**Kick-off: analog line follower robot kit**

Our customer supplies schools with soldering courses. It wants a small robot that pupils build in class and then race along a taped track. The robot has no processor and nothing to program, so pupils can trace every step of the circuit. We plan 1,000 kits a year.

What it must do:
- Follow black tape, 15 to 20 mm wide, on a white indoor floor, at 0.05 to 0.25 m/s.
- Run at 3 V nominal from household cells, at an average of 0.6 W, for 8 hours on a set.
- Show that it is on and which way it is steering.
- Look like a fighter jet from across a classroom.

Limits:
- Finished, it fits a storage tray space 180 mm long, 100 mm wide and 85 mm high, and weighs at most 200 g with cells.
- It takes a 20 N thumb force along its centreline between its front and rear floor contacts, and the same force when cells are pushed in or levered out.
- Its highest point takes a 5 N sideways push while someone holds the robot.
- A cell put in backwards does no harm, and neither does a wheel held still by hand.

Pupils are beginners. They have an ordinary soldering iron, a screwdriver and glue, so nothing may need fine soldering or a jig. Worn cells and motor leads must be replaceable with the same tools.

We are a small maker of electronic kits with a few filament printers. We have no moulds of our own, and one person packs every kit, so keep the number of pieces we make ourselves small.

# The design

Positions run from the middle of the wheel axis: x forward, y left, z square to the deck.

**1. What the track and the classroom ask for**

The energy target is 0.6 W × 8 h = 4.8 Wh. I plan on 160 g; adding up the pieces gives about 174 g, so I use 1.7 N for loads. With about a quarter of that on a front skid, the drag is roughly 0.43 N × 0.3 = 0.13 N. While steering, one wheel swings the robot about the other, with the skid 114 mm and the driven tyre 65 mm from that pivot: 0.13 N × 114 / 65 × 19 mm = 0.0043 N m. The hard handling cases are the 20 N thumb and the 5 N side push.

**2. The circuit board is the chassis**

A separate printed chassis is the obvious alternative. A 2 mm plate of the same outline, about 7,700 mm², adds some 19 g, which takes the robot to 193 g of the allowed 200. It is also one more large print per kit. So the board carries everything.

It is 1.6 mm FR4, etched, drilled and routed. The worst thumb press falls at x = 80, on the rear holes of the resistor row. The moment is 20 N × 80.3 × 28.7 / 109 = 423 N mm on a net width of 41.6 mm, which gives 24 MPa. FR4 breaks above 300 MPa, so it holds even if the edge of a hole sees three times the stress.

The outline makes the jet: a nose 42.4 mm wide, wings 90 mm across and a rear deck 55 mm wide. The deck must be narrow because the wheels rise past it; 2.9 mm remains between its edge and each rim.

**3. Steering by stopping a wheel**

One drive motor with a steered front wheel needs a linkage and a second actuator. Two driven wheels also take two motors, but no linkage. Each side has a photoresistor and its own motor. When a sensor meets the tape, the motor on that side stops and the other turns the robot back.

The photoresistors sit 23.8 mm apart, so their centres clear the edges of a 20 mm tape by 1.9 mm on each side. They hang 6 mm above the floor, 118 mm ahead of the axle, with a clear red lamp behind each.

A dual op-amp (MCP6002, DIP-8) compares the two signals and works down to 1.8 V, so it survives worn cells. Each output drives a 2 A PNP transistor. Two trimmers balance the sensors.

**4. Wheel torque and speed**

A bare 130 motor gives 0.0012 N m stalled, under a third of what one wheel needs, so it cannot drive directly. The stock TT gearmotor, 1:48, gives 0.04 N m stalled and 100 rpm at 3 V.

- Speed: 100 rpm on a 19 mm radius is 0.2 m/s. On the line, with one wheel often stopped, I expect about half.
- Grip: 0.64 N per wheel × 0.8 × 19 mm = 0.01 N m. The tyre slips long before the motor stalls, unless a hand holds the wheel.
- Shaft: 10 N per wheel acts 9 mm outside the bearing, so the acetal shaft bears 90 N mm: about 9 MPa across its flats and, with about 65 N mm left there, 10 MPa where it narrows to its 4 mm journal. Acetal yields at about 60 MPa; the sharp shoulder there may triple the 10 MPa, which is still only half of that.

The wheel is the stock TT pulley, with a 33 × 2.5 mm silicone O-ring as its tyre.

**5. Holding two gearboxes in line**

Foam tape between gearbox and board is simpler, but 0.2 mm of uneven give across the 18.8 mm case tilts a wheel by 0.6°. Instead, a printed mount stands between the gearboxes. Its web is 8.2 mm thick and holds two 8 mm brass standoffs in hexagon holes, so the cases close on the web first. Four M3 × 22 bolts enter from the sides, and each reaches 3.1 mm into a standoff. A moulded spigot on each case enters a hole in the web. The mount is PETG, because it sits beside a motor that gets warm when held.

**6. The third foot**

The board's underside is 31 mm above the floor at the skid, 109 mm ahead of the axle. A small ball caster would need a tall spacer. An M3 × 30 screw with a lock nut and a cap nut fills the height with stock parts; the dome slides on the floor. The deck leans 2° nose down.

**7. Cells**

Two AAA cells hold about 2.4 Wh, half the need. Two AA alkaline cells hold about 5 Wh and give 3 V. The stock holder lies over the axle, where the weight helps grip. Ribs stand 0.6 mm proud of each plus contact, so a reversed cell's flat end stops short of the contact.

Die-cut foam tape, 1 mm thick, fixes the holder. The mount's screw heads are 0.8 mm high and lie in holes in the tape.

The slide switch cuts the whole supply. A resettable fuse in the plus lead holds 0.5 A and trips at 1 A; it belongs under the board without drilled holes, and is still to be chosen anew and added to the parts list and the order of assembly. A 1N4001 diode lies across each motor. The diodes sit on top of the wings in drilled holes, where a beginner solders them as easily as the resistors. Unlike these, they have a right way round: the ring goes to the hole that the transistor feeds, which the etching must mark with a bar. Backwards, a diode shorts its motor's supply.

**8. Fins and lamps**

Two 3 mm PLA fins finish the jet. At 5 N on the tip, 37.2 mm above the deck, the 14 × 3 mm tab root sees 186 / 21 = 9 MPa. The push lands about 28 mm behind the tab's middle, and this twist adds about 4 MPa of shear. Solid PLA breaks at about 50 MPa. A green lamp at the nose shows power. A red lamp on each wing shows which motor runs; a blue one would fade below 2.8 V while the robot runs on. The transistor takes 0.1 V and the red lamp about 2 V, so a 150 Ω resistor passes (3 − 0.1 − 2) / 150 = 6 mA on fresh cells. At 2.2 V the lamp takes about 1.8 V and still gets (2.2 − 0.1 − 1.8) / 150 = 2 mA, which shows indoors. The green lamp must be the yellow-green kind, which takes about 1.9 V at that current; a pure green one needs about 3 V and would fade like the blue. The parts list says only "green" so far and must name the kind. The green lamp's own 150 Ω resistor then passes (2.2 − 1.9) / 150 = 2 mA.

**9. Leads**

No wire crosses a moving joint. Two leads run from each motor in a loose loop under the neck to large holes in the wing. The holder's two leads loop once to holes behind the switch.

**Making**
- Board: etched, drilled and routed FR4. The outline's inner corners have a 1.5 mm radius; those of the fin slots have 0.5 mm and need a 1 mm cutter.
- Fins: printed flat and solid, so side bending runs along the layers.
- Motor mount: printed with its flange on the bed, so the web rises without support.
- Tape pad: cut on a steel-rule die.
- Everything else is bought, so no mould is needed.

**Assembly and service**
1. Solder the resistors, diodes, chip, switch, trimmers, transistors, capacitors and lamps. Turn each diode's ring to the bar on the board. Clip their leads with the kit's cutters.
2. Fit the skid with the kit's spanner. Put the sensors in from below and solder them on top, where the iron has room.
3. Screw the mount on from above, which must come before the holder covers its screws.
4. Tape the holder on and solder its leads now; the motors later cover those pads.
5. Slide in the standoffs. Solder the leads to each gearmotor, bolt it on from its side and solder the leads to the wing.
6. Fit tyres, wheels, fins and cells. Set the trimmers with the wheels lifted.

Cells lift out from above. A gearmotor comes off with its wheel, two bolts and two solder joints.

**Check against the brief**

| Target | Verdict |
|---|---|
| 180 × 100 × 85 mm | Met: about 156 × 90 × 73.5 mm |
| 200 g | Met: 160 g planned, about 174 g summed |
| 0.05 to 0.25 m/s | To be tested with the new gearmotors: today's give 0.2 m/s straight and about 0.1 m/s on the line; if speed falls with the current, 0.1 × 0.2 / 0.37 = 0.054 m/s is left there |
| Tape 15 to 20 mm | Sensor spacing suits both; to be tested on a track |
| 3 V | Met |
| 0.6 W average | Missed: an estimated 0.31 to 0.37 A × 3 V is 0.9 to 1.1 W on fresh cells, as the motors restart several times a second. The gearmotors must be wound for less current, so that the robot averages 0.6 / 3 = 0.2 A; the winding has to be found by measuring on a track, and costs some speed |
| 8 hours | Missed: about 5 hours estimated; at 0.6 W the same cells would last about 5 / 0.6 = 8.3 hours, which is so close that a set must be run down with the new gearmotors |
| 20 N thumb force | Board and shafts hold by the sums above; the mount, its screws and prying on the tape to be tested |
| 5 N side push | Fin met; glue joint to be tested |
| Reversed cell | Met by the ribs |
| Held wheel | To be tested with the new fuse and gearmotors: today one draws 0.5 A, which the fuse holds; two approach its trip current |
| Shows power and steering | Steering met: on cells worn to 2.2 V, a red wing lamp still gets about 2 mA. Power not yet met: a yellow-green lamp gets as much, but the parts list must ask for one |
| Jet look | To be tested with pupils |
| Beginner's tools | Met with two tools packed in each kit, which raise its price: a 5.5 mm spanner for the skid's nuts and cutters for the clipped leads. The rest is screws, glue and through-hole parts, except the fuse; to be tested in a class |
| Replaceable cells and motor leads | Met: cells lift out, and a gearmotor unbolts to bare its solder tags |
| No processor | Met: a dual op-amp decides |
| Few pieces of our own | Met: four kinds, five pieces a kit |

One fault remains open: on half-spent cells a shorted motor draws about 0.9 A, which may not trip the fuse and can cost a transistor. A diode soldered in backwards acts as such a short. A transistor that hot can burn a pupil's finger, so the fuse must trip well below 0.9 A. A fuse with a lower rating could trip whenever one wheel is held, so it has to be chosen to suit the new gearmotors and tried with a shorted motor on nearly spent cells, which drive even less current through it.

The model that follows still has today's gearmotors, no fuse and a power lamp listed only as "green". These three hold up its release.

design.py (build123d, millimetres) builds the pieces and their assembly, and ends with product, the parts list, where each made piece names the folder of its shop programs. Its other words: bodies: what moves as one, the first standing still; joins: how the copies of a body hold; joints: a tree, each at 0 in the pose drawn; holds_by: the pair that keeps a setting, or hand, or load; stops: copies that meet at the end of a range; couples: gears, screws, belts and cables; rolls: how it runs on the floor; cables: drawn only; order: each copy with the way it comes from, and how far; show: about six seconds of the product at work; along: threaded on before the wire is fixed; yearly: how many are made in a year; spec: the ratings, loads, sizes and flows of such a product; drives: what moves each axis. Part 1 of 2:

FILE: design.py
"""Analog line follower kit: a circuit board on two gearmotors and a skid"""
import functools
import math

from build123d import *

# The chassis sizes run from the middle of the wheel axis: x forward, y to the left, z square to the board.

UP = (Align.CENTER, Align.CENTER, Align.MIN)
DOWN = (Align.CENTER, Align.CENTER, Align.MAX)
SIDES = (1, -1)  # left, right

# Board
BOARD_T = 1.6
DECK_Z = 17.2  # top of the board
NOSE_X, NOSE_Y, NOSE_R = 126.8, 21.2, 4.5
NECK_X = 84
WING_X, WING_Y, WING_R = 43.5, 46.4, 1.8
TAIL_X, TAIL_Y, TAIL_R = -13.5, 27.5, 6
NOTCH_R = 1.5
M3_CLEAR = 3.2
PROUD = 0.8  # clipped leads under the board
SOLDER_L, SOLDER_W, SOLDER_H = 3.4, 2, 0.7  # the sensors hang below, so their joints stand on top

# Skid: a lock nut clamps the M3 screw to the board; the cap nut clamps nothing and is jammed on the screw's end
SKID_X, SKID_L = 109, 30
CAP_NUT_H, CAP_NUT_THREAD, CAP_NUT_R = 6, 3.6, 2.6
NUT_H, LOCK_NUT_H = 2.4, 4

# Fins
FIN_Y, FIN_T, FIN_H = 22.3, 3, 37.2
FIN_FRONT, FIN_TOE = 37.5, 5.5
FIN_SHOULDER_X, FIN_TIP_X = 4.5, -10.3
FIN_CHIN, FIN_THROAT = (-9.7, 18.7), (0, 13.5)
FIN_HEEL = 0.3
TAB_X, TAB_L, TAB_DEPTH = 24, 14, 3
SLOT_PLAY = 0.4

# The TT gearmotor is bought whole. Its gears, module 0.5: 8:24, 9:36, 15:30 and 15:30 make 1:48
MODULE, PRESSURE_ANGLE, THINNING = 0.5, 20, 0.06
PINION_Z, CROWN_Z, CROWN_PINION_Z, FIRST_Z, SMALL_Z, LARGE_Z = 8, 24, 9, 36, 15, 30
FAST_SHIFT, SLOW_SHIFT, STUB = 0.3, 0.2, 0.9
PIN_X = MODULE * (SMALL_Z + LARGE_Z) / 2
PIN_D, PIN_L, PIN_FOOT, PIN_ROOM = 2, 18, -8.7, 0.3
RUN = 0.2  # play of moulded and printed guides
GEAR_PLAY, GEAR_FLOAT = 0.06, 0.05  # on the diameter, and at each end; with all play taken up 1.15 teeth or more stay in mesh
CROWN_IN, CROWN_OUT = 5.7, 6.8
CROWN_LEVELS = (-4.2, -2.85, 3.05)  # back, root of the crown, end of its pinion
CROWN_TIP = -1.7
FIRST_LEVELS = (-0.6, 1.5, 4.7)  # back, front of the wheel, end of its pinion
SECOND_LEVELS = (3.1, 4.6, 6.9)
OUTPUT_LEVELS = (4.85, 7)
PINION_L, PINION_GRIP = 4.5, 0.02  # pressed on flush with the plain shaft's end, 1 % tight

# Output shaft of the TT gearmotor: 5.4 round, 3.7 across flats, 9 long
SHAFT_D, SHAFT_FLATS, SHAFT_OUT = 5.4, 3.7, 9
JOURNAL_D, JOURNAL_END = 4, -9
FLATS_FROM = 10.6
SHAFT_PILOT_D, SHAFT_PILOT_DEPTH = 1.5, 12.5  # the pilot hole also cores the shaft

# Gear case, TT size: 22.5 by 18.8, through holes 17.5 apart
CASE_W, CASE_H, CASE_WALL = 22.5, 9.4, 1.3
CASE_REAR, CASE_FRONT, CASE_R, CASE_EDGE = -11.3, 26.3, 4.5, 0.6
DRAFT, SEAT_DRAFT = 1, 0.55  # walls; holes and shafts
BULKHEAD = 1.5
POCKET_END, POCKET_H = 37.6, 8.7
BOLT_X, BOLT_Y, BOLT_HOLE_D, BOLT_BOSS_D = 20.5, 8.75, 3.1, 5.2
CASE_SCREW_X, CASE_SCREW_Y, CASE_SCREW_BOSS_D = 23.5, 5.3, 4.4
CASE_SCREW_D, CASE_SCREW_L, CASE_SCREW_CLEAR = 1.7, 14, 1.9
CASE_SCREW_HEAD, CASE_SCREW_SUNK = 3.2, 1.4  # the heads lie flush, clear of the gearbox bolts
PEGS = [(x, s * y) for x, y in ((-8.4, 8.4), (7, 9.3), (24.2, 9.2)) for s in SIDES]
PEG_D, PEG_H, PEG_BOSS_D, PEG_HOLE_D, PEG_HOLE_DEPTH = 1.4, 2.2, 3.3, 1.45, 7.5
EYE_X, EYE_END, EYE_W, EYE_T, EYE_D = -14.1, -17, 5.8, 1.3, 2.8
HOOK_X, HOOK_L, HOOK_W, HOOK_H, HOOK_BARB, HOOK_LIP = 32.6, 2, 4.2, 2.3, 0.5, 1.3
WINDOW_L, WINDOW_W = 2.2, 5.4
RING_D, RING_H = 8.4, 0.8
PIN_BOSS_D, JOURNAL_BOSS_D = 4.5, 6.8
SPIGOT_D, SPIGOT_H = 4, 2  # locates the case in the mount
PIP_H = 1.2  # over the gear pin's outer end
END_PLAY = 0.1

# Motor, size 130
MOTOR_D, MOTOR_FLATS, MOTOR_L, CAN_L, CAN_WALL = 20.1, 15.1, 25, 20, 0.5
MOTOR_BOSS_D, MOTOR_BOSS_H, MOTOR_SHAFT_D, MOTOR_SHAFT_OUT = 6.1, 1.6, 2, 9.6
STACK_D, STACK_X, STACK_L, POLE_W = 12.8, 6, 8, 2.2  # inside of the motor
COMMUTATOR_D, COMMUTATOR_X, COMMUTATOR_L = 4, 17.5, 5.5
BRUSH_X, BRUSH_W, BRUSH_T, TAG_Y, TAG_OUT = 21.8, 1.8, 0.25, 6.2, 10
DIMPLE_X, DIMPLE_Y, DIMPLE_L, DIMPLE_W = 14, 4.5, 2.4, 1.8  # stakes in the can's flats
PINION_X = CASE_FRONT - MOTOR_SHAFT_OUT
STRAP_T, STRAP_W, STRAP_R, STRAP_END, STRAP_EYE_D = 0.8, 10.6, 2.5, 29.4, 12.6  # a soft band, as stretched over its hooks
STRAP_WINDOW_L, STRAP_WINDOW_W, STRAP_HOLE_D = 3.4, 4.6, 6.4
STRAP_BACK = CASE_FRONT + MOTOR_L

# Motor mount between the gearboxes
# Each gearbox is screwed to two brass standoffs that lie in hexagon holes of the web. The screws lock themselves and are only snug: 200 N, or 14 MPa under a head
BOLT_L, STANDOFF_L, STANDOFF_FLATS, STANDOFF_PLAY = 22, 8, 5.5, 0.3
WEB_T = STANDOFF_L + 0.2  # the gearboxes close on the web before they meet the standoffs
WEB_REAR, WEB_FRONT, WEB_WAIST, WEB_FOOT = 16, 26, 5.8, -13.5
FLANGE_W, FLANGE_REAR, FLANGE_FRONT, FLANGE_PLAY = 26, -5, 37, 0.3
MOUNT_SCREWS_X, MOUNT_PILOT_D, MOUNT_PILOT_DEPTH = (-1, 31), 2.3, 8.8
MOUNT_SCREW_D, MOUNT_SCREW_L, MOUNT_SCREW_HEAD_H = 2.9, 9.5, 0.8  # the thin heads lie within the tape under the holder
DRIVE_Y = WEB_T / 2 + CASE_H

# Wheels: the stock pulley for the TT shaft, with an O-ring as its tyre
TYRE_R, TYRE_CORD, TYRE_GRIP = 19, 2.5, 0.5  # the groove stretches the tyre by its grip, 3 %; it is drawn as sold
RIM_R, RIM_IN, RIM_BACK, RIM_FRONT = 18.3, 15.6, -2.3, 3.1
DISC_T = 1.4
HUB_D, HUB_DEPTH, HUB_TOP, NECK_D, NECK_TOP = 8, 8.3, 1.3, 5, 3.9
SOCKET_FLOOR, SOCKET_PLAY = 0.8, 0.15
BOSS_RADII, BOSS_D, BOSS_H, BOSS_HOLE_D = (5.4, 10.4), 3.8, 4.1, 1.2
RIB_T, RIB_H = 1, 2.3
WHEEL_SCREW_D, WHEEL_SCREW_L, WHEEL_SCREW_HEAD, WHEEL_SCREW_CLEAR = 2.2, 10, 5, 2.4  # the flats carry the torque; the hub sleeves the shaft round the thread
WHEEL_TURNS = (-12, 48)  # whole teeth of the output gear

# Stock cell holder for two IEC LR6 cells, 13.7 to 14.5 by 50.5 at most
CELL_D, CELL_L, CELL_Y, CELL_Z = 14.3, 50.3, 7.3, 9.2
HOLDER_X, HOLDER_L, HOLDER_W, HOLDER_H, HOLDER_R = 10.3, 59, 32, 16.4, 3
HOLDER_FLOOR, END_WALL, BED_R, LIP_T = 1.3, 1.5, 7.3, 1.35
LIP_L, LIP_ANGLE, RELIEF_R = 49, 54, 1.6  # a cell leaves between lip and neighbour: the thinnest spreads the lips by 0.3, the thickest by 1.9
CRADLES_X, CRADLE_T = (-16, 16), 1
RIDGE_W, RIDGE_H = 4, 7  # keeps a cell from rolling inward
GUARD_T, GUARD_GAP, GUARD_PROUD = 1.2, 3.2, 0.6  # ribs by each plus contact pass a cell's pip and hold off a reversed cell's flat end
HEAD_ROOM_D = 6.2  # in the tape, round the mount's screw heads
LEAD_Y, LEAD_Z, LEAD_HOLE_D = 2.4, 4, 1.6
BARRIER_T, BARRIER_L, BARRIER_H = 1, 1.5, 7  # keeps the plus tag from the minus tag
TAPE_X, TAPE_L, TAPE_W, TAPE_T, TAPE_R = 12.5, 50, 22, 1, 2
EYELET_D, EYELET_HOLE, EYELET_HEAD, EYELET_ROLL = 2.5, 2.8, 4, 0.4
CONTACT_T, CONTACT_W, TAG_TAIL_W, TAG_HOLE_D = 0.5, 6, 2.8, 1
SPRING_WIRE, SPRING_BASE_R, SPRING_TIP_R, SPRING_TURNS, SPRING_PRESS = 0.5, 3.8, 2.3, 3.5, 0.2
WALL_X = HOLDER_L / 2 - END_WALL
CELL_NOSE_X = WALL_X - 2 * CONTACT_T - EYELET_ROLL
SPRING_L = WALL_X - CONTACT_T + CELL_NOSE_X - CELL_L

# Electronic parts
RESISTOR_PITCH, RESISTOR_D, RESISTOR_L, RESISTOR_Z = 10.16, 2.5, 6.6, 1.45
DIODE_D, DIODE_L, DIODE_Z, DIODE_LEAD_D = 2.7, 5.2, 1.55, 0.8  # DO-41, bent to the resistors' pitch
LEAD_D = 0.5
ROW_X, ROW_PITCH = 85.4, 7
CHIP_X, DIP_PITCH, DIP_ROWS = 69.7, 2.54, 7.62  # DIP-8
CHIP_L, CHIP_W, CHIP_Z, CHIP_H, CHIP_PIN_W, CHIP_PIN_T = 9.4, 6.4, 0.6, 3.3, 1.4, 0.25
TRANSISTOR_PITCH, TRANSISTOR_D, TRANSISTOR_Z, TRANSISTOR_H = 3.8, 4.6, 2.6, 4.4  # TO-92
CAPACITOR_D, CAPACITOR_CAN_D, CAPACITOR_H, CAPACITOR_SEAL, CAPACITOR_PITCH = 6.3, 5.1, 7.5, 1.6, 2.5
LED_D, LED_H, LED_FLANGE_D, LED_FLANGE_H, LED_PITCH = 5, 8.6, 5.8, 1, 2.54
LED_POST_L, LED_POST_T = 1.4, 0.7  # inside the epoxy
LAMP_PITCH, WING_LAMP_Z, GREEN_Z, GREEN_REACH = 3.8, 4.3, 1.9, 7.2
EMITTER_PITCH, EMITTER_DROP, EMITTER_BACK = 5.1, 10.8, 1.5
LDR_PITCH, LDR_DROP, LDR_BACK = 6, 22.5, 2.8
LDR_D, LDR_FLATS, LDR_T, LDR_LEGS = 5.1, 4.3, 2, 3.4
TRIMMER_D, TRIMMER_Z, TRIMMER_T, TRIMMER_LEGS = 7.6, 2.8, 2.4, 2.5
KNOB_D, KNOB_H, KNOB_STEM_D, TRIMMER_RANGE = 6, 2.1, 2.4, 210
SWITCH_L, SWITCH_W, SWITCH_H, SWITCH_BASE, SWITCH_PITCH = 12.7, 6, 5, 1.1, 4.7
SWITCH_Y, SLIDER, SLIDER_H, SWITCH_TRAVEL = 1.8, 3, 3.6, 4
WIRE_D, SUPPLY_PITCH, MOTOR_PAD_PITCH = 1.3, 10.6, 6


def in_line(pitch, count=2):
    return [((k - (count - 1) / 2) * pitch, 0) for k in range(count)]


# kind: hole diameter, and its pins from pin 1 on
PINS = {
    "resistor": (0.9, in_line(RESISTOR_PITCH)),
    "diode": (1.1, in_line(RESISTOR_PITCH)),
    "chip": (0.8, [(-s * x, s * DIP_ROWS / 2) for s in SIDES for x, _ in in_line(DIP_PITCH, 4)]),
    "transistor": (0.8, in_line(TRANSISTOR_PITCH, 3)),
    "capacitor": (0.8, in_line(CAPACITOR_PITCH)),
    "wing": (0.8, in_line(LAMP_PITCH)),
    "green": (0.8, in_line(LAMP_PITCH)),
    "emitter": (0.8, in_line(EMITTER_PITCH)),
    "ldr": (0.8, in_line(LDR_PITCH)),
    "trimmer": (1.1, [(TRIMMER_LEGS, TRIMMER_LEGS), (-TRIMMER_LEGS, 0), (TRIMMER_LEGS, -TRIMMER_LEGS)]),
    "switch": (1.3, in_line(SWITCH_PITCH, 3)),
    "supply": (1.4, in_line(SUPPLY_PITCH)),
    "motor": (1.4, in_line(MOTOR_PAD_PITCH)),
}


def pair(left, right, kind, x, y, turns=(0, 0)):
    return {left: (kind, x, y, turns[0]), right: (kind, x, -y, turns[1])}


# reference: kind, x, y, turn
PARTS = {
    **pair("R1", "R2", "resistor", ROW_X, 0.5 * ROW_PITCH),  # hold the transistors off while the chip starts
    **pair("R3", "R4", "resistor", ROW_X, 1.5 * ROW_PITCH),  # sensor dividers
    **pair("R5", "R6", "resistor", ROW_X, 2.5 * ROW_PITCH),  # emitters
    **pair("R7", "R8", "resistor", 70.3, 12),  # transistor bases
    **pair("R9", "R10", "resistor", 57.9, 22.6),  # wing lamps, 150 ohm
    "R11": ("resistor", 114.2, 0, 90),  # green lamp, 150 ohm; the lamp must be yellow-green, as pure green needs about 3 V
    **pair("R12", "R13", "ldr", 120.8, 11.9, (90, 90)),
    **pair("D1", "D2", "emitter", 109.4, 11.5, (90, 90)),
    **pair("D3", "D4", "wing", 48, 35.6, (-90, 90)),
    "D5": ("green", 120.1, 0, 90),
    **pair("D6", "D7", "diode", 57.9, 26),  # across the motors
    **pair("C1", "C2", "capacitor", 99.5, 13.2, (90, -90)),
    **pair("Q1", "Q2", "transistor", 72, 19.3, (0, 180)),
    **pair("RV1", "RV2", "trimmer", 49.8, 15.6),
    **pair("M1", "M2", "motor", 59.3, 29),
    "U1": ("chip", CHIP_X, 0, 0),
    "SW1": ("switch", 55.2, SWITCH_Y, 90),
    "J1": ("supply", 46.6, SWITCH_Y, 90),
}

# The robot leans forward until the skid's dome meets the floor.
DOME_Z = DECK_Z - SKID_L + CAP_NUT_THREAD - CAP_NUT_H + CAP_NUT_R
LEAN = math.degrees(math.asin((TYRE_R - CAP_NUT_R) / math.hypot(SKID_X, DOME_Z)) + math.atan2(DOME_Z, SKID_X))
CHASSIS = Pos(0, 0, TYRE_R) * Rot(0, LEAN, 0)
DECK = CHASSIS * Pos(0, 0, DECK_Z)
DRIVES = [CHASSIS * Pos(0, s * DRIVE_Y, 0) * Rot(-90 * s, 0, 0) for s in SIDES]  # z points to the wheel
MOTORS = [drive * Pos(CASE_FRONT, 0, 0) for drive in DRIVES]
SHAFTS = [drive * Rot(0, 0, turn) for drive, turn in zip(DRIVES, WHEEL_TURNS)]
WHEELS = [shaft * Pos(0, 0, CASE_H + SHAFT_OUT + SOCKET_FLOOR) for shaft in SHAFTS]
HOLDER = DECK * Pos(HOLDER_X, 0, TAPE_T)
TIP = -BOARD_T - PROUD  # where a lead ends


def lean(height, angle=DRAFT):
    return height * math.tan(math.radians(angle))


def pins_of(ref):
    """Where the pins of a part lie on the board."""
    kind, x, y, turn = PARTS[ref]
    return [tuple((Pos(x, y) * Rot(0, 0, turn) * Pos(*pin)).position)[:2] for pin in PINS[kind][1]]


def seats(kind):
    return [DECK * Pos(x, y) * Rot(0, 0, turn) for k, x, y, turn in PARTS.values() if k == kind]


def corner(sketch, x, y):
    return sketch.sketch_local.vertices().sort_by_distance((x, y, 0))[0]


def tapered(x0, x1, width, z0, z1, angle=DRAFT):
    """A block that narrows from z0 toward z1."""
    with BuildSketch(Plane.XY.offset(z0), mode=Mode.PRIVATE) as base:
        with Locations(((x0 + x1) / 2, 0)):
            Rectangle(x1 - x0, width)
    return extrude(base.sketch, z1 - z0, taper=angle, mode=Mode.PRIVATE)


def post(d, z0, z1, angle=DRAFT):
    """A round post, d across at its free end z1, that widens toward its root z0."""
    radii = (d / 2 + lean(abs(z1 - z0), angle), d / 2)[:: 1 if z1 > z0 else -1]
    return Solid.make_cone(*radii, abs(z1 - z0), Plane.XY.offset(min(z0, z1)))


def core_out(d, tip, mouth):
    """The hole that a core pin leaves: d across at its tip, wider at its mouth."""
    add(post(d, mouth, tip, SEAT_DRAFT), mode=Mode.SUBTRACT)


def shaft_end(z, play=0):
    """The output shaft's section where its flats begin; it narrows from there by its draft."""
    with BuildSketch(Plane.XY.offset(z), mode=Mode.PRIVATE) as section:
        Circle((SHAFT_D + play) / 2)
        Rectangle(2 * SHAFT_D, SHAFT_FLATS + play, mode=Mode.INTERSECT)
    return section.sketch


# ---------------------------------------------------------------- chassis


def board_outline():
    """The board's edge, with the slots for the fins."""
    half = [(NOSE_X, NOSE_Y), (NECK_X, NOSE_Y), (WING_X, WING_Y), (WING_X, TAIL_Y), (TAIL_X, TAIL_Y)]
    with BuildSketch(mode=Mode.PRIVATE) as outline:
        Polygon(*half, *[(x, -y) for x, y in reversed(half)], align=None)
        for (x, y), radius in zip(half, (NOSE_R, NOTCH_R, WING_R, NOTCH_R, TAIL_R)):
            fillet([corner(outline, x, s * y) for s in SIDES], radius)
        with Locations(*[(TAB_X, s * FIN_Y) for s in SIDES]):
            RectangleRounded(TAB_L + 1, FIN_T + SLOT_PLAY, 0.5, mode=Mode.SUBTRACT)
    return outline.sketch


SCREW_HOLES = [(x, 0) for x in (SKID_X, *MOUNT_SCREWS_X)]


def make_board():
    with BuildPart() as board:
        extrude(board_outline(), BOARD_T)
        with BuildSketch():
            with Locations(*SCREW_HOLES):
                Circle(M3_CLEAR / 2)
            for ref, (kind, *_) in PARTS.items():
                with Locations(*pins_of(ref)):
                    Circle(PINS[kind][0] / 2)
        extrude(amount=BOARD_T, mode=Mode.SUBTRACT)
    return board.part


def make_fin():
    shoulder, tip = (FIN_SHOULDER_X, FIN_H), (FIN_TIP_X, FIN_H)
    with BuildPart() as fin:
        with BuildSketch() as side:
            Polygon((FIN_HEEL, 0), (FIN_FRONT, 0), (FIN_FRONT, FIN_TOE), shoulder, tip, FIN_CHIN, FIN_THROAT, align=None)
            for spot, radius in ((shoulder, 20), (tip, 6), (FIN_CHIN, 4), (FIN_THROAT, 6), ((FIN_FRONT, FIN_TOE), 2)):
                fillet(corner(side, *spot), radius)
            with Locations((TAB_X, -TAB_DEPTH / 2)):
                Rectangle(TAB_L, TAB_DEPTH)
            chamfer(side.vertices().group_by(Axis.Y)[0], 0.6)  # lead-in of the tab
        extrude(amount=FIN_T)
    return fin.part


def make_motor_mount():
    """Both gearboxes are screwed against its web; its flange ends well short of the supply's solder pads."""
    top = DECK_Z - BOARD_T
    with BuildSketch(Plane.XZ) as hexagons:  # the standoffs slide in and cannot turn
        with Locations(*[(BOLT_X, s * BOLT_Y) for s in SIDES]):
            RegularPolygon((STANDOFF_FLATS + STANDOFF_PLAY) / 2, 6, major_radius=False)
    with BuildPart() as mount:
        with BuildSketch(Plane.XZ) as web:
            Polygon((FLANGE_REAR, top), (FLANGE_REAR, WEB_WAIST), (WEB_REAR, WEB_FOOT), (WEB_FRONT, WEB_FOOT), (WEB_FRONT, WEB_WAIST), (FLANGE_FRONT, WEB_WAIST), (FLANGE_FRONT, top), align=None)
            fillet(web.vertices().group_by(Axis.Y)[0], 3)
            add(hexagons.sketch_local, mode=Mode.SUBTRACT)
            with Locations((PIN_X, 0)):
                Circle(SPIGOT_D / 2 + RUN, mode=Mode.SUBTRACT)
        extrude(amount=WEB_T / 2, both=True)
        chamfer([edge for face in mount.faces().filter_by(Axis.Y) for hole in face.inner_wires() for edge in hole.edges()], 0.4)
        with BuildSketch(Plane.XY.offset(top)):
            with Locations(((FLANGE_REAR + FLANGE_FRONT) / 2, 0)):
                RectangleRounded(FLANGE_FRONT - FLANGE_REAR, FLANGE_W, 3)
        extrude(amount=CASE_W / 2 + FLANGE_PLAY - top)
        extrude(hexagons.sketch, FLANGE_W, both=True, mode=Mode.SUBTRACT)  # the upper one's way under the flange
        with Locations(*[(x, 0, top) for x in MOUNT_SCREWS_X]):
            CounterSinkHole(MOUNT_PILOT_D / 2, MOUNT_PILOT_D / 2 + 0.4, MOUNT_PILOT_DEPTH, 90)
    return mount.part


# ---------------------------------------------------------------- gearmotor


def gear_outline(teeth, shift, z, addendum=1, turn=0):
    """An involute gear's section at height z, with a tooth on the x axis."""
    alpha, pitch = math.radians(PRESSURE_ANGLE), MODULE * teeth / 2
    base, root, tip = pitch * math.cos(alpha), pitch + MODULE * (shift - 1.25), pitch + MODULE * (shift + addendum)
    thick = MODULE * (math.pi / 2 + 2 * shift * math.tan(alpha)) - THINNING
    foot = root + MODULE / 5  # where the round root begins
    start = max(base, foot)

    def flank(radius, tooth, side):
        slope = math.acos(min(base / radius, 1))
        half = thick / (2 * pitch) + math.tan(alpha) - alpha - math.tan(slope) + slope
        angle = math.radians(turn) + 2 * math.pi * tooth / teeth + side * half
        return Vector(radius * math.cos(angle), radius * math.sin(angle), z)

    radii, edges = [start + (tip - start) * f for f in (0, 0.12, 0.35, 0.65, 1)], []
    for k in range(teeth):
        for side in SIDES:
            edges.append(Edge.make_spline([flank(r, k, side) for r in radii]))
            if foot < base:
                edges.append(Edge.make_line(flank(foot, k, side), flank(base, k, side)))
        edges.append(Edge.make_line(flank(tip, k, -1), flank(tip, k, 1)))
        edges.append(Edge.make_three_point_arc(flank(foot, k, 1), flank(root, k + 0.5, 0), flank(foot, k + 1, -1)))
    return Face(Wire(edges))


def add_teeth(teeth, shift, z0, z1, **more):
    extrude(gear_outline(teeth, shift, z0, **more), z1 - z0, dir=(0, 0, 1))


def crown_section(radius):
    """A crown tooth cut square to its radius; its flanks lie flatter toward the rim."""
    rolls_on = radius * PINION_Z / CROWN_Z
    alpha, pitch = math.radians(PRESSURE_ANGLE), MODULE * PINION_Z / 2
    slope = math.acos(pitch * math.cos(alpha) / rolls_on)
    thick = MODULE * (math.pi / 2 + 2 * FAST_SHIFT * math.tan(alpha)) + THINNING
    gap = 2 * rolls_on * (thick / (2 * pitch) + math.tan(alpha) - alpha - math.tan(slope) + slope)
    half = [(math.pi * radius / CROWN_Z - gap / 2 - (z + rolls_on) * math.tan(slope), z) for z in (CROWN_LEVELS[1], CROWN_TIP)]
    return Face(Wire.make_polygon([(radius, s * y, z) for s in SIDES for y, z in half[::s]]))


def make_pinion():
    with BuildPart() as pinion:
        add_teeth(PINION_Z, FAST_SHIFT, 0, PINION_L, addendum=STUB)
        with Locations((0, 0, PINION_L)):
            CounterSinkHole((MOTOR_SHAFT_D - PINION_GRIP) / 2, MOTOR_SHAFT_D / 2 + 0.2, counter_sink_angle=60)
    return pinion.part


def make_crown_gear():
    back, root, end = CROWN_LEVELS
    tooth = Solid.make_loft([crown_section(r).outer_wire() for r in (CROWN_IN, (CROWN_IN + CROWN_OUT) / 2, CROWN_OUT)], ruled=True)
    with BuildPart() as crown:
        with Locations((0, 0, back)):
            Cylinder(CROWN_OUT + 0.1, root - back, align=UP)
        with PolarLocations(0, CROWN_Z, start_angle=180 / CROWN_Z):
            add(tooth)
        add_teeth(CROWN_PINION_Z, FAST_SHIFT, root, end, addendum=STUB)
        Hole((PIN_D + GEAR_PLAY) / 2)
    return crown.part


def make_first_gear():
    back, front, end = FIRST_LEVELS
    with BuildPart() as gear:
        add_teeth(FIRST_Z, -FAST_SHIFT, back, front)
        add_teeth(SMALL_Z, SLOW_SHIFT, front, end)
        Hole((JOURNAL_D + GEAR_PLAY) / 2)
    return gear.part


def make_second_gear():
    back, front, end = SECOND_LEVELS
    with BuildPart() as gear:
        add_teeth(LARGE_Z, -SLOW_SHIFT, back, front, turn=180 / LARGE_Z)
        add_teeth(SMALL_Z, SLOW_SHIFT, front, end)
        Hole((PIN_D + GEAR_PLAY) / 2)
    return gear.part


def make_output_shaft():
    back, front = OUTPUT_LEVELS
    end = CASE_H + SHAFT_OUT
    with BuildPart() as shaft:
        add_teeth(LARGE_Z, -SLOW_SHIFT, back, front)
        with Locations((0, 0, back)):
            Cylinder(JOURNAL_D / 2, back - JOURNAL_END, align=DOWN)
            Cylinder(SHAFT_D / 2, FLATS_FROM - back, align=UP)
        add(post(SHAFT_D - 2 * lean(end - FLATS_FROM, SEAT_DRAFT), FLATS_FROM, end, SEAT_DRAFT))
        ends = shaft.edges().group_by(Axis.Z)
        chamfer(ends[0] + ends[-1], 0.3)
        flat = SHAFT_FLATS / 2 - lean(end - FLATS_FROM, SEAT_DRAFT)
        with BuildSketch(Plane.YZ):  # the two flats, with their lead-in
            Polygon((SHAFT_D, FLATS_FROM), (SHAFT_D, end), (flat - 0.2, end), (flat, end - 0.3), (SHAFT_FLATS / 2, FLATS_FROM), align=None)
            mirror(about=Plane.YZ)
        extrude(amount=SHAFT_D, both=True, mode=Mode.SUBTRACT)
        core_out(SHAFT_PILOT_D, end - SHAFT_PILOT_DEPTH, end)
    return shaft.part


def case_outline(inset=0, front=CASE_FRONT):
    with BuildSketch(mode=Mode.PRIVATE) as outline:
        with Locations(((CASE_REAR + inset + front) / 2, 0)):
            Rectangle(front - CASE_REAR - inset, CASE_W - 2 * inset)
        fillet(outline.vertices().group_by(Axis.X)[0], CASE_R - inset)
    return outline.sketch


def can_outline(x, grow=0):
    """The flat-sided section of the motor, square to its axis."""
    with BuildSketch(Plane.YZ.offset(x), mode=Mode.PRIVATE) as outline:
        Circle(MOTOR_D / 2 + grow)
        Rectangle(2 * MOTOR_D, MOTOR_FLATS + 2 * grow, mode=Mode.INTERSECT)
    return outline.sketch


def hook_window():
    """The opening in the pocket's wall under the hook."""
    top = POCKET_H + HOOK_H - HOOK_LIP
    return tapered(HOOK_X - WINDOW_L, HOOK_X + lean(top), WINDOW_W, 0, top)


@functools.cache
def case_half():
    """What both halves share; the parting lies at z = 0."""
    floor, hook_top = CASE_H - CASE_WALL, POCKET_H + HOOK_H
    with BuildPart() as half:
        extrude(case_outline(), CASE_H, taper=DRAFT)
        fillet(half.edges().group_by(Axis.Z)[-1], CASE_EDGE)
        extrude(case_outline(CASE_WALL, CASE_FRONT - BULKHEAD), floor, taper=DRAFT, mode=Mode.SUBTRACT)
        with BuildPart():  # motor pocket
            extrude(can_outline(CASE_FRONT - 1, POCKET_H - MOTOR_FLATS / 2 - 0.01), POCKET_END)
            add(tapered(0, POCKET_END, 2 * CASE_W, 0, CASE_H), mode=Mode.INTERSECT)
            extrude(can_outline(0, END_PLAY), 2 * POCKET_END, mode=Mode.SUBTRACT)
        with Locations(*[(BOLT_X, s * (BOLT_Y - 0.4)) for s in SIDES]):
            add(post(BOLT_BOSS_D, floor, 0))
        with Locations(*[(CASE_SCREW_X, s * CASE_SCREW_Y) for s in SIDES]):
            add(post(CASE_SCREW_BOSS_D, floor, 0))
        with Locations(*PEGS):
            add(post(PEG_BOSS_D, floor, 0))
        with Locations(*[(0, s * (BOLT_Y - 1)) for s in SIDES]):
            add(tapered(BOLT_X, CASE_FRONT - 0.5, 5.4, floor, 0))  # ties the three front bosses into the corner
        with BuildSketch() as eye:
            with Locations(((EYE_END + CASE_REAR + 0.5) / 2, 0)):
                Rectangle(CASE_REAR + 0.5 - EYE_END, EYE_W)
            fillet(eye.vertices().group_by(Axis.X)[0], 1)
            with Locations((EYE_X, 0)):
                Circle(EYE_D / 2, mode=Mode.SUBTRACT)
        extrude(amount=EYE_T)
        with BuildSketch(Plane.XZ):  # hook for the strap
            Polygon((HOOK_X - HOOK_BARB, POCKET_H - 0.5), (HOOK_X + HOOK_L, POCKET_H - 0.5), (HOOK_X + HOOK_L, hook_top - 0.6), (HOOK_X + HOOK_L - 0.6, hook_top), (HOOK_X - HOOK_BARB, hook_top), align=None)
        extrude(amount=HOOK_W / 2, both=True)
        add(hook_window(), mode=Mode.SUBTRACT)
        with BuildSketch(Plane.YZ.offset(CASE_FRONT + 1)):
            Circle(MOTOR_BOSS_D / 2)
        extrude(amount=-BULKHEAD - 2, mode=Mode.SUBTRACT)
        with Locations(*[(BOLT_X, s * BOLT_Y) for s in SIDES]):
            core_out(BOLT_HOLE_D, CASE_H, 0)
    return half.part


def make_outer_case():
    floor, thrust = CASE_H - CASE_WALL, OUTPUT_LEVELS[1] + END_PLAY
    with BuildPart() as case:
        add(case_half())
        with Locations((0, 0, thrust)):
            Cylinder(RING_D / 2, CASE_H + RING_H - thrust, align=UP)
        Hole((SHAFT_D + GEAR_PLAY) / 2)
        with Locations((PIN_X, 0)):
            add(post(PIN_BOSS_D, floor, SECOND_LEVELS[-1] + GEAR_FLOAT))
            add(post(SPIGOT_D, CASE_H, CASE_H + PIP_H))
            Cylinder(PIN_D / 2, PIN_FOOT + PIN_L + PIN_ROOM, align=UP, mode=Mode.SUBTRACT)
        with Locations(*PEGS):
            core_out(PEG_HOLE_D, PEG_HOLE_DEPTH, 0)
        with Locations(*[(CASE_SCREW_X, s * CASE_SCREW_Y, CASE_H) for s in SIDES]):
            CounterBoreHole(CASE_SCREW_CLEAR / 2, (CASE_SCREW_HEAD + RUN) / 2, CASE_SCREW_SUNK)
    return case.part


def make_inner_case():
    floor = CASE_H - CASE_WALL
    with BuildPart() as case:
        add(case_half())
        add(post(JOURNAL_BOSS_D, floor, END_PLAY - FIRST_LEVELS[0]))
        Hole((JOURNAL_D + GEAR_PLAY) / 2)
        with Locations((PIN_X, 0)):
            add(post(PIN_BOSS_D, floor, GEAR_FLOAT - CROWN_LEVELS[0]))
            add(post(SPIGOT_D, CASE_H, CASE_H + SPIGOT_H))
            Cylinder(PIN_D / 2, PIN_ROOM - PIN_FOOT, align=UP, mode=Mode.SUBTRACT)
        with Locations(*PEGS):
            add(post(PEG_D, 0, -PEG_H))
        with Locations(*PEGS[-2:]):
            core_out(PEG_HOLE_D, CASE_H - PEG_HOLE_DEPTH, CASE_H)  # lightens the front corners
        with Locations(*[(CASE_SCREW_X, s * CASE_SCREW_Y) for s in SIDES]):
            Hole(CASE_SCREW_D / 2)
    return case.part


def make_strap():
    with BuildPart() as strap:
        with BuildSketch(Plane.XZ):
            for grow, mode in ((STRAP_T, Mode.ADD), (0, Mode.SUBTRACT)):
                with Locations((CASE_FRONT, 0)):
                    RectangleRounded(2 * (STRAP_BACK - CASE_FRONT + grow), 2 * (POCKET_H + grow), STRAP_R + grow, mode=mode)
            Rectangle(2 * STRAP_END, CASE_W, mode=Mode.SUBTRACT)
        extrude(amount=STRAP_W / 2, both=True)
        with BuildSketch(Plane.YZ.offset(STRAP_BACK)):
            Circle(STRAP_EYE_D / 2)
            Rectangle(STRAP_EYE_D, STRAP_W, mode=Mode.INTERSECT)
        extrude(amount=STRAP_T)
        with Locations(Plane.YZ.offset(STRAP_BACK)):
            Hole(STRAP_HOLE_D / 2)
        with Locations((HOOK_X + STRAP_WINDOW_L / 2, 0)):
            Box(STRAP_WINDOW_L, STRAP_WINDOW_W, CASE_W, mode=Mode.SUBTRACT)
    return strap.part


# The motor's parts lie along x; its front face is at x = 0 and its shaft points to -x.
def make_motor_can():
    with BuildPart() as can:
        extrude(can_outline(0), CAN_L)
        fillet(can.edges().group_by(Axis.X)[0], 0.9)
        extrude(can_outline(CAN_WALL, -CAN_WALL), CAN_L, mode=Mode.SUBTRACT)
        with Locations(Plane.YZ):
            Cylinder(MOTOR_BOSS_D / 2, MOTOR_BOSS_H, align=DOWN)
            Hole(MOTOR_SHAFT_D / 2 + 0.02)
        with BuildSketch(*[Plane.XY.offset(s * MOTOR_FLATS / 2) for s in SIDES]):
            with Locations(*[(DIMPLE_X, s * DIMPLE_Y) for s in SIDES]):
                RectangleRounded(DIMPLE_L, DIMPLE_W, 0.5)
        extrude(amount=CAN_WALL / 2, both=True, mode=Mode.SUBTRACT)
    return can.part


def make_motor_magnet():
    with BuildPart() as magnet:
        extrude(can_outline(STACK_X - 2, -CAN_WALL), STACK_L + 4)
        with Locations(Plane.YZ):
            Hole(STACK_D / 2 + 0.4)
        split(bisect_by=Plane.XZ.offset(-3.5), keep=Keep.BOTTOM)
    return magnet.part


def make_motor_brush():
    """A leaf that bears on the commutator and ends outside as the solder tag."""
    line = [(TAG_Y, -TAG_OUT), (TAG_Y, -5), (COMMUTATOR_D / 2, -2.5), (COMMUTATOR_D / 2, 2)]
    with BuildPart() as brush:
        with BuildSketch(Plane.YZ):
            Polygon(*line, *[(y + BRUSH_T, z + 0.1) for y, z in reversed(line)], align=None)
        extrude(amount=BRUSH_W / 2, both=True)
    return brush.part


BRUSHES = [Pos(BRUSH_X, 0, 0) * Rot(0, 0, turn) for turn in (0, 180)]


def make_motor_cap():
    brush = make_motor_brush()
    with BuildPart() as cap:
        extrude(can_outline(CAN_L), MOTOR_L - CAN_L)
        fillet(cap.edges().group_by(Axis.X)[-1], 1.5)
        extrude(can_outline(CAN_L, -2), MOTOR_L - CAN_L - 1.8, mode=Mode.SUBTRACT)
        with Locations(Plane.YZ.offset(MOTOR_L)):
            Cylinder(MOTOR_BOSS_D / 2, MOTOR_BOSS_H, align=UP)
            Hole(MOTOR_SHAFT_D / 2 + 0.02)
        with Locations(*BRUSHES):
            add(brush, mode=Mode.SUBTRACT)
    return cap.part


def make_motor_rotor():
    with BuildPart() as rotor:
        with BuildSketch(Plane.YZ.offset(STACK_X)):  # three-pole lamination stack
            Circle(STACK_D / 2)
            Circle(STACK_D / 2 - 1, mode=Mode.SUBTRACT)
            with PolarLocations(STACK_D / 2, 3, start_angle=60):
                Rectangle(4, 1.8, mode=Mode.SUBTRACT)
            with PolarLocations(STACK_D / 4 - 0.2, 3):
                Rectangle(STACK_D / 2 - 0.4, POLE_W)
            Circle(COMMUTATOR_D / 2)
        extrude(amount=STACK_L)
        with Locations(Plane.YZ.offset(-MOTOR_SHAFT_OUT)):
            Cylinder(MOTOR_SHAFT_D / 2, MOTOR_SHAFT_OUT + MOTOR_L + MOTOR_BOSS_H + 0.5, align=UP)
        with Locations(Plane.YZ.offset(COMMUTATOR_X)):
            Cylinder(COMMUTATOR_D / 2, COMMUTATOR_L, align=UP)
        with Locations(Plane.YZ.offset(CAN_WALL + END_PLAY)):
            Cylinder(COMMUTATOR_D / 2, 1, align=UP)  # thrust collar
        chamfer(rotor.edges().group_by(Axis.X)[0], 0.2)
    return rotor.part


def make_motor_winding():
    with BuildPart() as winding:
        with BuildSketch(*[Plane.XZ.rotated((turn, 0, 0)).offset(-2.1) for turn in (0, 120, 240)]):
            with Locations((STACK_X + STACK_L / 2, 0)):
                RectangleRounded(STACK_L + 4, POLE_W + 3.4, 2)
                Rectangle(STACK_L, POLE_W, mode=Mode.SUBTRACT)
        extrude(amount=-2.4)
    return winding.part


# ---------------------------------------------------------------- wheels


def make_wheel():
    """The outer face of the disc lies at z = 0."""
    with BuildPart() as wheel:
        with BuildSketch(Plane.XZ) as section:
            rim = [(RIM_IN + lean(RIM_FRONT), RIM_FRONT), (RIM_R, RIM_FRONT), (RIM_R, RIM_BACK), (RIM_IN, RIM_BACK)]
            roots = [(RIM_IN, -DISC_T), (HUB_D / 2 + lean(HUB_DEPTH), -DISC_T)]
            Polygon((RIM_IN, 0), *rim, *roots, (HUB_D / 2, -HUB_DEPTH), (0, -HUB_DEPTH), (0, 0), align=None)
            fillet([corner(section, *spot) for spot in (*rim, *roots)], 0.4)
            with Locations((TYRE_R + TYRE_GRIP, 0)):
                SlotOverall(2 * TYRE_CORD, TYRE_CORD, mode=Mode.SUBTRACT)
        revolve(axis=Axis.Z)
        add(post(HUB_D - 1, 0, HUB_TOP))
        add(post(NECK_D, 0, NECK_TOP))
        with PolarLocations(0, 4):
            add(tapered(NECK_D / 2 - 0.5, RIM_IN + 0.5, RIB_T, 0, RIB_H))
        for radius in BOSS_RADII:
            with PolarLocations(radius, 4):
                add(post(BOSS_D, 0, BOSS_H))
        fillet(wheel.edges().group_by(Axis.Z)[-1], 0.5)
        for radius in BOSS_RADII:
            with PolarLocations(radius, 4):
                core_out(BOSS_HOLE_D, -DISC_T, BOSS_H)
        extrude(shaft_end(-HUB_DEPTH, SOCKET_PLAY), HUB_DEPTH - SOCKET_FLOOR, taper=SEAT_DRAFT, mode=Mode.SUBTRACT)
        chamfer(wheel.faces().sort_by(Axis.Z)[0].inner_wires()[0].edges(), 0.3)
        core_out(WHEEL_SCREW_CLEAR, -SOCKET_FLOOR, NECK_TOP)
    return wheel.part


def make_tyre():
    with BuildPart() as tyre:
        Torus(TYRE_R - TYRE_CORD / 2, TYRE_CORD / 2)
    return tyre.part


# ---------------------------------------------------------------- cell holder

PLUS_ENDS, MINUS_ENDS = ((-1, 1), (1, -1)), ((1, 1), (-1, -1))  # end and side, for the left and the right cell
LIP_Y = CELL_Y + BED_R * math.cos(math.radians(LIP_ANGLE))
LIP_Z = CELL_Z + BED_R * math.sin(math.radians(LIP_ANGLE))


def make_cell_holder():
    wall, guard = CELL_Y + BED_R, WALL_X - CELL_NOSE_X + GUARD_PROUD
    beds = [(s * CELL_Y, CELL_Z) for s in SIDES]
    with BuildPart() as holder:
        Box(HOLDER_L, HOLDER_W, HOLDER_H, align=UP)
        fillet(holder.edges().filter_by(Axis.X).group_by(Axis.Z)[-1], HOLDER_R)
        for width, z in ((2 * wall, HOLDER_FLOOR), (2 * HOLDER_W, CELL_Z)):
            with Locations((0, 0, z)):
                Box(2 * WALL_X, width, HOLDER_H, align=UP, mode=Mode.SUBTRACT)
        with BuildSketch(Plane.YZ):  # the side walls curve over the cells, and a ridge parts these
            with Locations(*beds):
                Circle(BED_R + LIP_T)
            Polygon((-LIP_Y, 0), (LIP_Y, 0), (LIP_Y, LIP_Z), (LIP_Y + 1, LIP_Z + 4), (-LIP_Y - 1, LIP_Z + 4), (-LIP_Y, LIP_Z), align=None, mode=Mode.SUBTRACT)
            Rectangle(2 * HOLDER_W, 2 * CELL_Z, mode=Mode.SUBTRACT)
            Rectangle(RIDGE_W, RIDGE_H, align=(Align.CENTER, Align.MIN))
            with Locations(*beds):
                Circle(BED_R, mode=Mode.SUBTRACT)
        extrude(amount=LIP_L / 2, both=True)
        with BuildSketch(*[Plane.YZ.offset(x) for x in CRADLES_X]):
            with Locations((0, HOLDER_FLOOR + 1.4)):
                Rectangle(2 * wall, 2.8)
            with Locations(*beds):
                Circle(CELL_D / 2, mode=Mode.SUBTRACT)
        extrude(amount=CRADLE_T / 2, both=True)
        with Locations(*[Pos(s * (LIP_L / 2 + WALL_X) / 2, 0, CELL_Z) * Rot(90, 0, 0) for s in SIDES]):
            Cylinder(RELIEF_R, 2 * HOLDER_W, mode=Mode.SUBTRACT)  # round ends of the notches that free the lips
        add(tapered(WALL_X - BARRIER_L, WALL_X + END_WALL / 2, BARRIER_T, HOLDER_FLOOR, BARRIER_H))
        for end, side in PLUS_ENDS:  # one guard below the contact and one beside it
            for y, height in ((CELL_Y, CELL_Z - GUARD_GAP), (CELL_Y + GUARD_GAP + GUARD_T / 2, CELL_Z + GUARD_GAP)):
                with Locations((end * (WALL_X - guard / 2), side * y)):
                    Box(guard, GUARD_T, height, align=UP)
        for end in SIDES:
            extrude(end_wall_holes(end), end * 2 * END_WALL, dir=(1, 0, 0), mode=Mode.SUBTRACT)
    return holder.part


def end_wall_holes(end):
    """The holes for the eyelets, and at the front those for the two leads."""
    with BuildSketch(Plane.YZ.offset(end * (WALL_X - 0.2)), mode=Mode.PRIVATE) as holes:
        with Locations(*[(s * CELL_Y, CELL_Z) for s in SIDES]):
            Circle(EYELET_HOLE / 2)
        if end > 0:
            with Locations(*[(s * LEAD_Y, LEAD_Z) for s in SIDES]):
                Circle(LEAD_HOLE_D / 2)
    return holes.sketch


def make_tape_pad():
    with BuildPart() as pad:
        with BuildSketch():
            RectangleRounded(TAPE_L, TAPE_W, TAPE_R)
            with Locations(*[(x - TAPE_X, 0) for x in MOUNT_SCREWS_X]):
                Circle(HEAD_ROOM_D / 2, mode=Mode.SUBTRACT)
        extrude(amount=TAPE_T)
    return pad.part


def make_cell_link():
    with BuildPart() as link:
        with BuildSketch():
            SlotCenterToCenter(2 * CELL_Y, CONTACT_W)
            with GridLocations(2 * CELL_Y, 0, 2, 1):
                Circle(EYELET_HOLE / 2, mode=Mode.SUBTRACT)
        extrude(amount=CONTACT_T)
    return link.part


TAG_L = math.hypot(CELL_Y - LEAD_Y, CELL_Z - LEAD_Z)


def make_lead_tag():
    with BuildPart() as tag:
        with BuildSketch() as flat:
            Circle(CONTACT_W / 2)
            SlotCenterPoint((TAG_L / 2, 0), (TAG_L, 0), TAG_TAIL_W)
            fillet([corner(flat, CONTACT_W / 2, s * TAG_TAIL_W / 2) for s in SIDES], 1)
            Circle(EYELET_HOLE / 2, mode=Mode.SUBTRACT)
            with Locations((TAG_L, 0)):
                Circle(TAG_HOLE_D / 2, mode=Mode.SUBTRACT)
        extrude(amount=CONTACT_T)
    return tag.part


def make_eyelet():
    """As set; z = 0 is the inner face of the end wall."""
    with BuildPart() as eyelet:
        with Locations((0, 0, -END_WALL)):
            Cylinder(EYELET_HEAD / 2, EYELET_ROLL, align=DOWN)
            Cylinder(EYELET_D / 2, END_WALL + 2 * CONTACT_T, align=UP)
        with Locations((0, 0, 2 * CONTACT_T)):
            Cylinder(EYELET_HEAD / 2, EYELET_ROLL, align=UP)
        Hole(EYELET_D / 2 - 0.3)
        ends = eyelet.edges().filter_by(GeomType.CIRCLE).group_by(Axis.Z)
        fillet(ends[0] + ends[-1], 0.3)
    return eyelet.part


def make_cell_spring():
    """As its cell squeezes it; the last half turn lies flat."""
    rise = SPRING_L + SPRING_PRESS - SPRING_WIRE
    turns = [k / 12 for k in range(round(12 * SPRING_TURNS) + 1)]
    coil = [(Rot(0, 0, 360 * t) * Pos(SPRING_BASE_R + (SPRING_TIP_R - SPRING_BASE_R) * t / SPRING_TURNS, 0, SPRING_WIRE / 2 + rise * min(t / (SPRING_TURNS - 0.5), 1))).position for t in turns]
    with BuildPart() as spring:
        with BuildLine() as path:
            Spline(*coil)
        with BuildSketch(Plane(path.line @ 0, z_dir=path.line % 0)):
            Circle(SPRING_WIRE / 2 - 0.01)
        sweep(path=path.line)
        with BuildSketch():  # the wire's eye under the eyelet
            Circle(EYELET_HEAD / 2)
            SlotCenterPoint((SPRING_BASE_R / 2, 0), (SPRING_BASE_R, 0), 1.4 * SPRING_WIRE)
            Circle(EYELET_HOLE / 2, mode=Mode.SUBTRACT)
        extrude(amount=CONTACT_T)
    return spring.part


def make_cell():
    with BuildPart() as cell:
        Cylinder(CELL_D / 2, CELL_L - 1.2, align=UP)
        fillet(cell.edges().filter_by(GeomType.CIRCLE), 0.5)
        Cylinder(2.55, CELL_L, align=UP)
    return cell.part


# ---------------------------------------------------------------- electronic parts; the board's top is z = 0


# kind: where each lead ends in the body, seen from above
LEAD_ENDS = {
    "resistor": in_line(RESISTOR_L - 2),
    "diode": in_line(DIODE_L - 2),
    "chip": [(x, math.copysign(CHIP_W / 2 - 1, y)) for x, y in PINS["chip"][1]],
    "transistor": in_line(DIP_PITCH / 2, 3),
    "capacitor": PINS["capacitor"][1],
    "wing": in_line(LED_PITCH),
    "green": [(x, -GREEN_REACH - LED_H / 2) for x, _ in in_line(LED_PITCH - 0.6)],
    "emitter": [(x, EMITTER_BACK) for x, _ in in_line(LED_PITCH)],
    "ldr": [(x, LDR_BACK) for x, _ in in_line(LDR_LEGS)],
    "trimmer": PINS["trimmer"][1],
}


def reach(kind):
    """How far a lead is bent aside from its hole."""
    return math.dist(PINS[kind][1][0], LEAD_ENDS[kind][0])


def lead_places(kind, which=slice(None)):
    """A lead stands in its hole and is bent toward its own +x."""
    return [Pos(x, y) * Rot(0, 0, math.degrees(math.atan2(v - y, u - x))) for (x, y), (u, v) in zip(PINS[kind][1], LEAD_ENDS[kind])][which]


def lead_seats(kind, which=slice(None)):
    return [seat * place for seat in seats(kind) for place in lead_places(kind, which)]


OUTER, MIDDLE = slice(0, 3, 2), slice(1, 2)


def bent_lead(*points, radius=0.6, d=LEAD_D):
    """A wire through points (x, z) that starts upright."""
    with BuildPart() as wire:
        with BuildLine(Plane.XZ):
            FilletPolyline(*points, radius=radius)
        with BuildSketch(Plane.XY.offset(points[0][1])):
            Circle(d / 2)
        sweep()
    return wire.part


def straight_lead(top):
    with BuildPart() as wire:
        with Locations((0, 0, TIP)):
            Cylinder(LEAD_D / 2, top - TIP, align=UP)
    return wire.part


def hanging_lead(kind, drop, inside):
    """The long lead of a part under the nose, which hangs a little behind its pads."""
    return bent_lead((0, PROUD / 2), (0, -BOARD_T - 1.5), (reach(kind), 1 - BOARD_T - drop), (reach(kind), -BOARD_T - drop - inside))


def embed(piece, places):
    with Locations(*places):
        add(piece, mode=Mode.SUBTRACT)


def make_resistor_lead():
    return bent_lead((0, TIP), (0, RESISTOR_Z), (reach("resistor"), RESISTOR_Z), radius=0.9)


def make_resistor():
    wire = make_resistor_lead()
    with BuildPart() as body:
        with Locations(Plane.YZ.shift_origin((0, 0, RESISTOR_Z))):
            with Locations(*[(0, 0, s * (RESISTOR_L / 2 - 1)) for s in SIDES]):
                Cylinder(RESISTOR_D / 2, 2)  # end caps
            fillet(body.edges().filter_by(GeomType.CIRCLE), 0.7)
            Cylinder(RESISTOR_D / 2 - 0.2, RESISTOR_L - 2)
        embed(wire, lead_places("resistor"))
    return body.part


def make_diode_lead():
    return bent_lead((0, TIP), (0, DIODE_Z), (reach("diode"), DIODE_Z), radius=0.9, d=DIODE_LEAD_D)


def make_diode():
    wire = make_diode_lead()
    with BuildPart() as body:
        with Locations(Plane.YZ.shift_origin((0, 0, DIODE_Z))):
            Cylinder(DIODE_D / 2, DIODE_L)
        fillet(body.edges().filter_by(GeomType.CIRCLE), 0.3)
        embed(wire, lead_places("diode"))
    return body.part


def make_chip_pin():
    level, t = CHIP_Z + CHIP_H / 2, CHIP_PIN_T
    with BuildPart() as pin:
        with BuildSketch(Plane.XZ) as side:
            Polygon((-t / 2, 0), (t / 2, 0), (t / 2, level - t), (reach("chip"), level - t), (reach("chip"), level), (-t / 2, level), align=None)
            fillet(corner(side, -t / 2, level), 2 * t)
        extrude(amount=CHIP_PIN_W / 2, both=True)
        Box(t, LEAD_D, -TIP, align=DOWN)
    return pin.part


def make_chip():
    level, pin = CHIP_Z + CHIP_H / 2, make_chip_pin()
    with BuildPart() as body:
        for z in (CHIP_Z, CHIP_Z + CHIP_H):
            add(tapered(-CHIP_L / 2, CHIP_L / 2, CHIP_W, level, z, 7))
        with Locations((CHIP_L / 2, 0, CHIP_Z + CHIP_H)):
            Hole(1, 0.6)  # marks pin 1
        embed(pin, lead_places("chip"))
    return body.part


def make_transistor_lead():
    return bent_lead((0, TIP), (0, 0.5), (reach("transistor"), TRANSISTOR_Z - 0.7), (reach("transistor"), TRANSISTOR_Z + TRANSISTOR_H / 2))


def make_transistor_collector_lead():
    return straight_lead(TRANSISTOR_Z + TRANSISTOR_H / 2)


def make_transistor():
    outer, middle = make_transistor_lead(), make_transistor_collector_lead()
    with BuildPart() as body:
        with BuildSketch(Plane.XY.offset(TRANSISTOR_Z)):
            Circle(TRANSISTOR_D / 2)
            with Locations((0, -1.3)):
                Rectangle(TRANSISTOR_D, TRANSISTOR_D, align=(Align.CENTER, Align.MIN), mode=Mode.INTERSECT)
        extrude(amount=TRANSISTOR_H)
        fillet(body.edges().group_by(Axis.Z)[-1], 0.25)
        embed(outer, lead_places("transistor", OUTER))
        embed(middle, lead_places("transistor", MIDDLE))
    return body.part


def make_capacitor_lead():
    return straight_lead(CAPACITOR_SEAL - 0.4)


def make_capacitor_can():
    with BuildPart() as can:
        with Locations((0, 0, CAPACITOR_SEAL)):
            Cylinder(CAPACITOR_CAN_D / 2, CAPACITOR_H - CAPACITOR_SEAL - 0.1, align=UP)
    return can.part

def make_capacitor():
    wire = make_capacitor_lead()
    with BuildPart() as sleeve:
        Cylinder(CAPACITOR_D / 2, CAPACITOR_H, align=UP)
        fillet(sleeve.edges().filter_by(GeomType.CIRCLE), 0.45)
        with Locations((0, 0, CAPACITOR_SEAL)):
            Torus(CAPACITOR_D / 2 + 0.3, 0.55, mode=Mode.SUBTRACT)  # the crimp over the seal
            Cylinder(CAPACITOR_CAN_D / 2, CAPACITOR_H, align=UP, mode=Mode.SUBTRACT)
        embed(wire, lead_places("capacitor"))
    return sleeve.part


def lamp(kind, seat, wire):
    """A 5 mm LED whose flange lies on seat."""
    with BuildPart() as body:
        with Locations(seat):
            Cylinder(LED_D / 2, LED_H - LED_D / 2, align=UP)
            Cylinder(LED_FLANGE_D / 2, LED_FLANGE_H, align=UP)
            with Locations((0, 0, LED_H - LED_D / 2)):
                Sphere(LED_D / 2)
        embed(wire, lead_places(kind))
    return body.part


def lamp_lead(kind, wire, z):
    """A lamp's lead ends in a flat post that the epoxy grips."""
    with BuildPart() as frame:
        add(wire)
        with Locations((reach(kind), 0, z)):
            Box(LED_POST_L, LED_POST_T, LED_POST_L)
    return frame.part


def make_wing_lamp_lead():
    top = WING_LAMP_Z + LED_H / 2
    return lamp_lead("wing", bent_lead((0, TIP), (0, 0.8), (reach("wing"), WING_LAMP_Z - 0.8), (reach("wing"), top)), top)


def make_wing_lamp():
    return lamp("wing", Pos(0, 0, WING_LAMP_Z), make_wing_lamp_lead())


def make_green_lamp_lead():
    return lamp_lead("green", bent_lead((0, TIP), (0, GREEN_Z), (reach("green"), GREEN_Z), radius=1.2), GREEN_Z)


def make_green_lamp():
    return lamp("green", Pos(0, -GREEN_REACH, GREEN_Z) * Rot(90, 0, 0), make_green_lamp_lead())


def make_emitter_lead():
    return lamp_lead("emitter", hanging_lead("emitter", EMITTER_DROP, LED_H / 2), -BOARD_T - EMITTER_DROP - LED_H / 2)


def make_emitter():
    return lamp("emitter", Pos(0, EMITTER_BACK, -BOARD_T - EMITTER_DROP) * Rot(180, 0, 0), make_emitter_lead())


def make_photoresistor_lead():
    return hanging_lead("ldr", LDR_DROP, 0.75 * LDR_T)


def make_photoresistor():
    wire = make_photoresistor_lead()
    with BuildPart() as body:
        with BuildSketch(Plane.XY.offset(-BOARD_T - LDR_DROP)):
            with Locations((0, LDR_BACK)):
                Circle(LDR_D / 2)
                Rectangle(LDR_D + 1, LDR_FLATS, mode=Mode.INTERSECT)
        extrude(amount=-LDR_T)
        fillet(body.edges().group_by(Axis.Z)[0], 0.4)
        embed(wire, lead_places("ldr"))
    return body.part


def make_solder_joint():
    with BuildPart() as joint:
        with BuildSketch():
            SlotOverall(SOLDER_L, SOLDER_W)
        extrude(amount=SOLDER_H)
        fillet(joint.edges().group_by(Axis.Z)[-1], 0.9 * SOLDER_H)
        Cylinder(LEAD_D / 2, PROUD / 2, align=UP, mode=Mode.SUBTRACT)
    return joint.part


def make_trimmer_leg():
    with BuildPart() as leg:
        Box(0.3, 0.8, -TIP, align=DOWN)
        Box(0.3, 1.8, TRIMMER_Z, align=UP)
    return leg.part


def make_trimmer():
    with BuildPart() as body:
        with Locations((0, 0, TRIMMER_Z)):
            Cylinder(TRIMMER_D / 2, TRIMMER_T, align=UP)
            with Locations((TRIMMER_LEGS - 1, 0)):
                Box(3, 2 * TRIMMER_LEGS + 1.8, TRIMMER_T / 2, align=UP)
        fillet(body.edges().group_by(Axis.Z)[-1], 0.4)
        Hole(KNOB_STEM_D / 2 + 0.03)
    return body.part


def make_trimmer_rotor():
    foot = TRIMMER_Z + TRIMMER_T
    with BuildPart() as rotor:
        with Locations((0, 0, foot)):
            Cone(KNOB_D / 2, KNOB_D / 2 - 0.3, KNOB_H, align=UP)
            fillet(rotor.edges().group_by(Axis.Z)[-1], 0.4)
            Cylinder(KNOB_STEM_D / 2, TRIMMER_T - END_PLAY, align=DOWN)
        with Locations(*[Pos(0, 0, foot + KNOB_H) * Rot(0, 0, turn) for turn in (0, 90)]):
            Box(3.4, 0.7, 1.2, align=DOWN, mode=Mode.SUBTRACT)
    return rotor.part


def make_switch_base():
    with BuildPart() as base:
        Box(SWITCH_L, SWITCH_W, SWITCH_BASE, align=UP)
        with Locations(*PINS["switch"][1]):
            Box(1, 0.4, -TIP, align=DOWN)
    return base.part


def make_switch():
    with BuildPart() as frame:
        with Locations((0, 0, SWITCH_BASE)):
            Box(SWITCH_L, SWITCH_W, SWITCH_H - SWITCH_BASE, align=UP)
            fillet(frame.edges().filter_by(Axis.X).group_by(Axis.Z)[-1], 0.5)
            Box(SLIDER + SWITCH_TRAVEL + 4, SWITCH_W - 1.4, SWITCH_H - SWITCH_BASE - 0.5, align=UP, mode=Mode.SUBTRACT)
            Box(SLIDER + SWITCH_TRAVEL, SLIDER + RUN, SWITCH_H, align=UP, mode=Mode.SUBTRACT)
    return frame.part


def make_switch_slider():
    with BuildPart() as slider:
        with Locations((SWITCH_TRAVEL / 2, 0, SWITCH_BASE)):
            Box(SLIDER, SLIDER, SWITCH_H - SWITCH_BASE + SLIDER_H, align=UP)
            chamfer(slider.edges().group_by(Axis.Z)[-1], 0.3)
            Box(SLIDER + 3.8, SWITCH_W - 1.4 - RUN, SWITCH_H - SWITCH_BASE - 0.6, align=UP)
    return slider.part
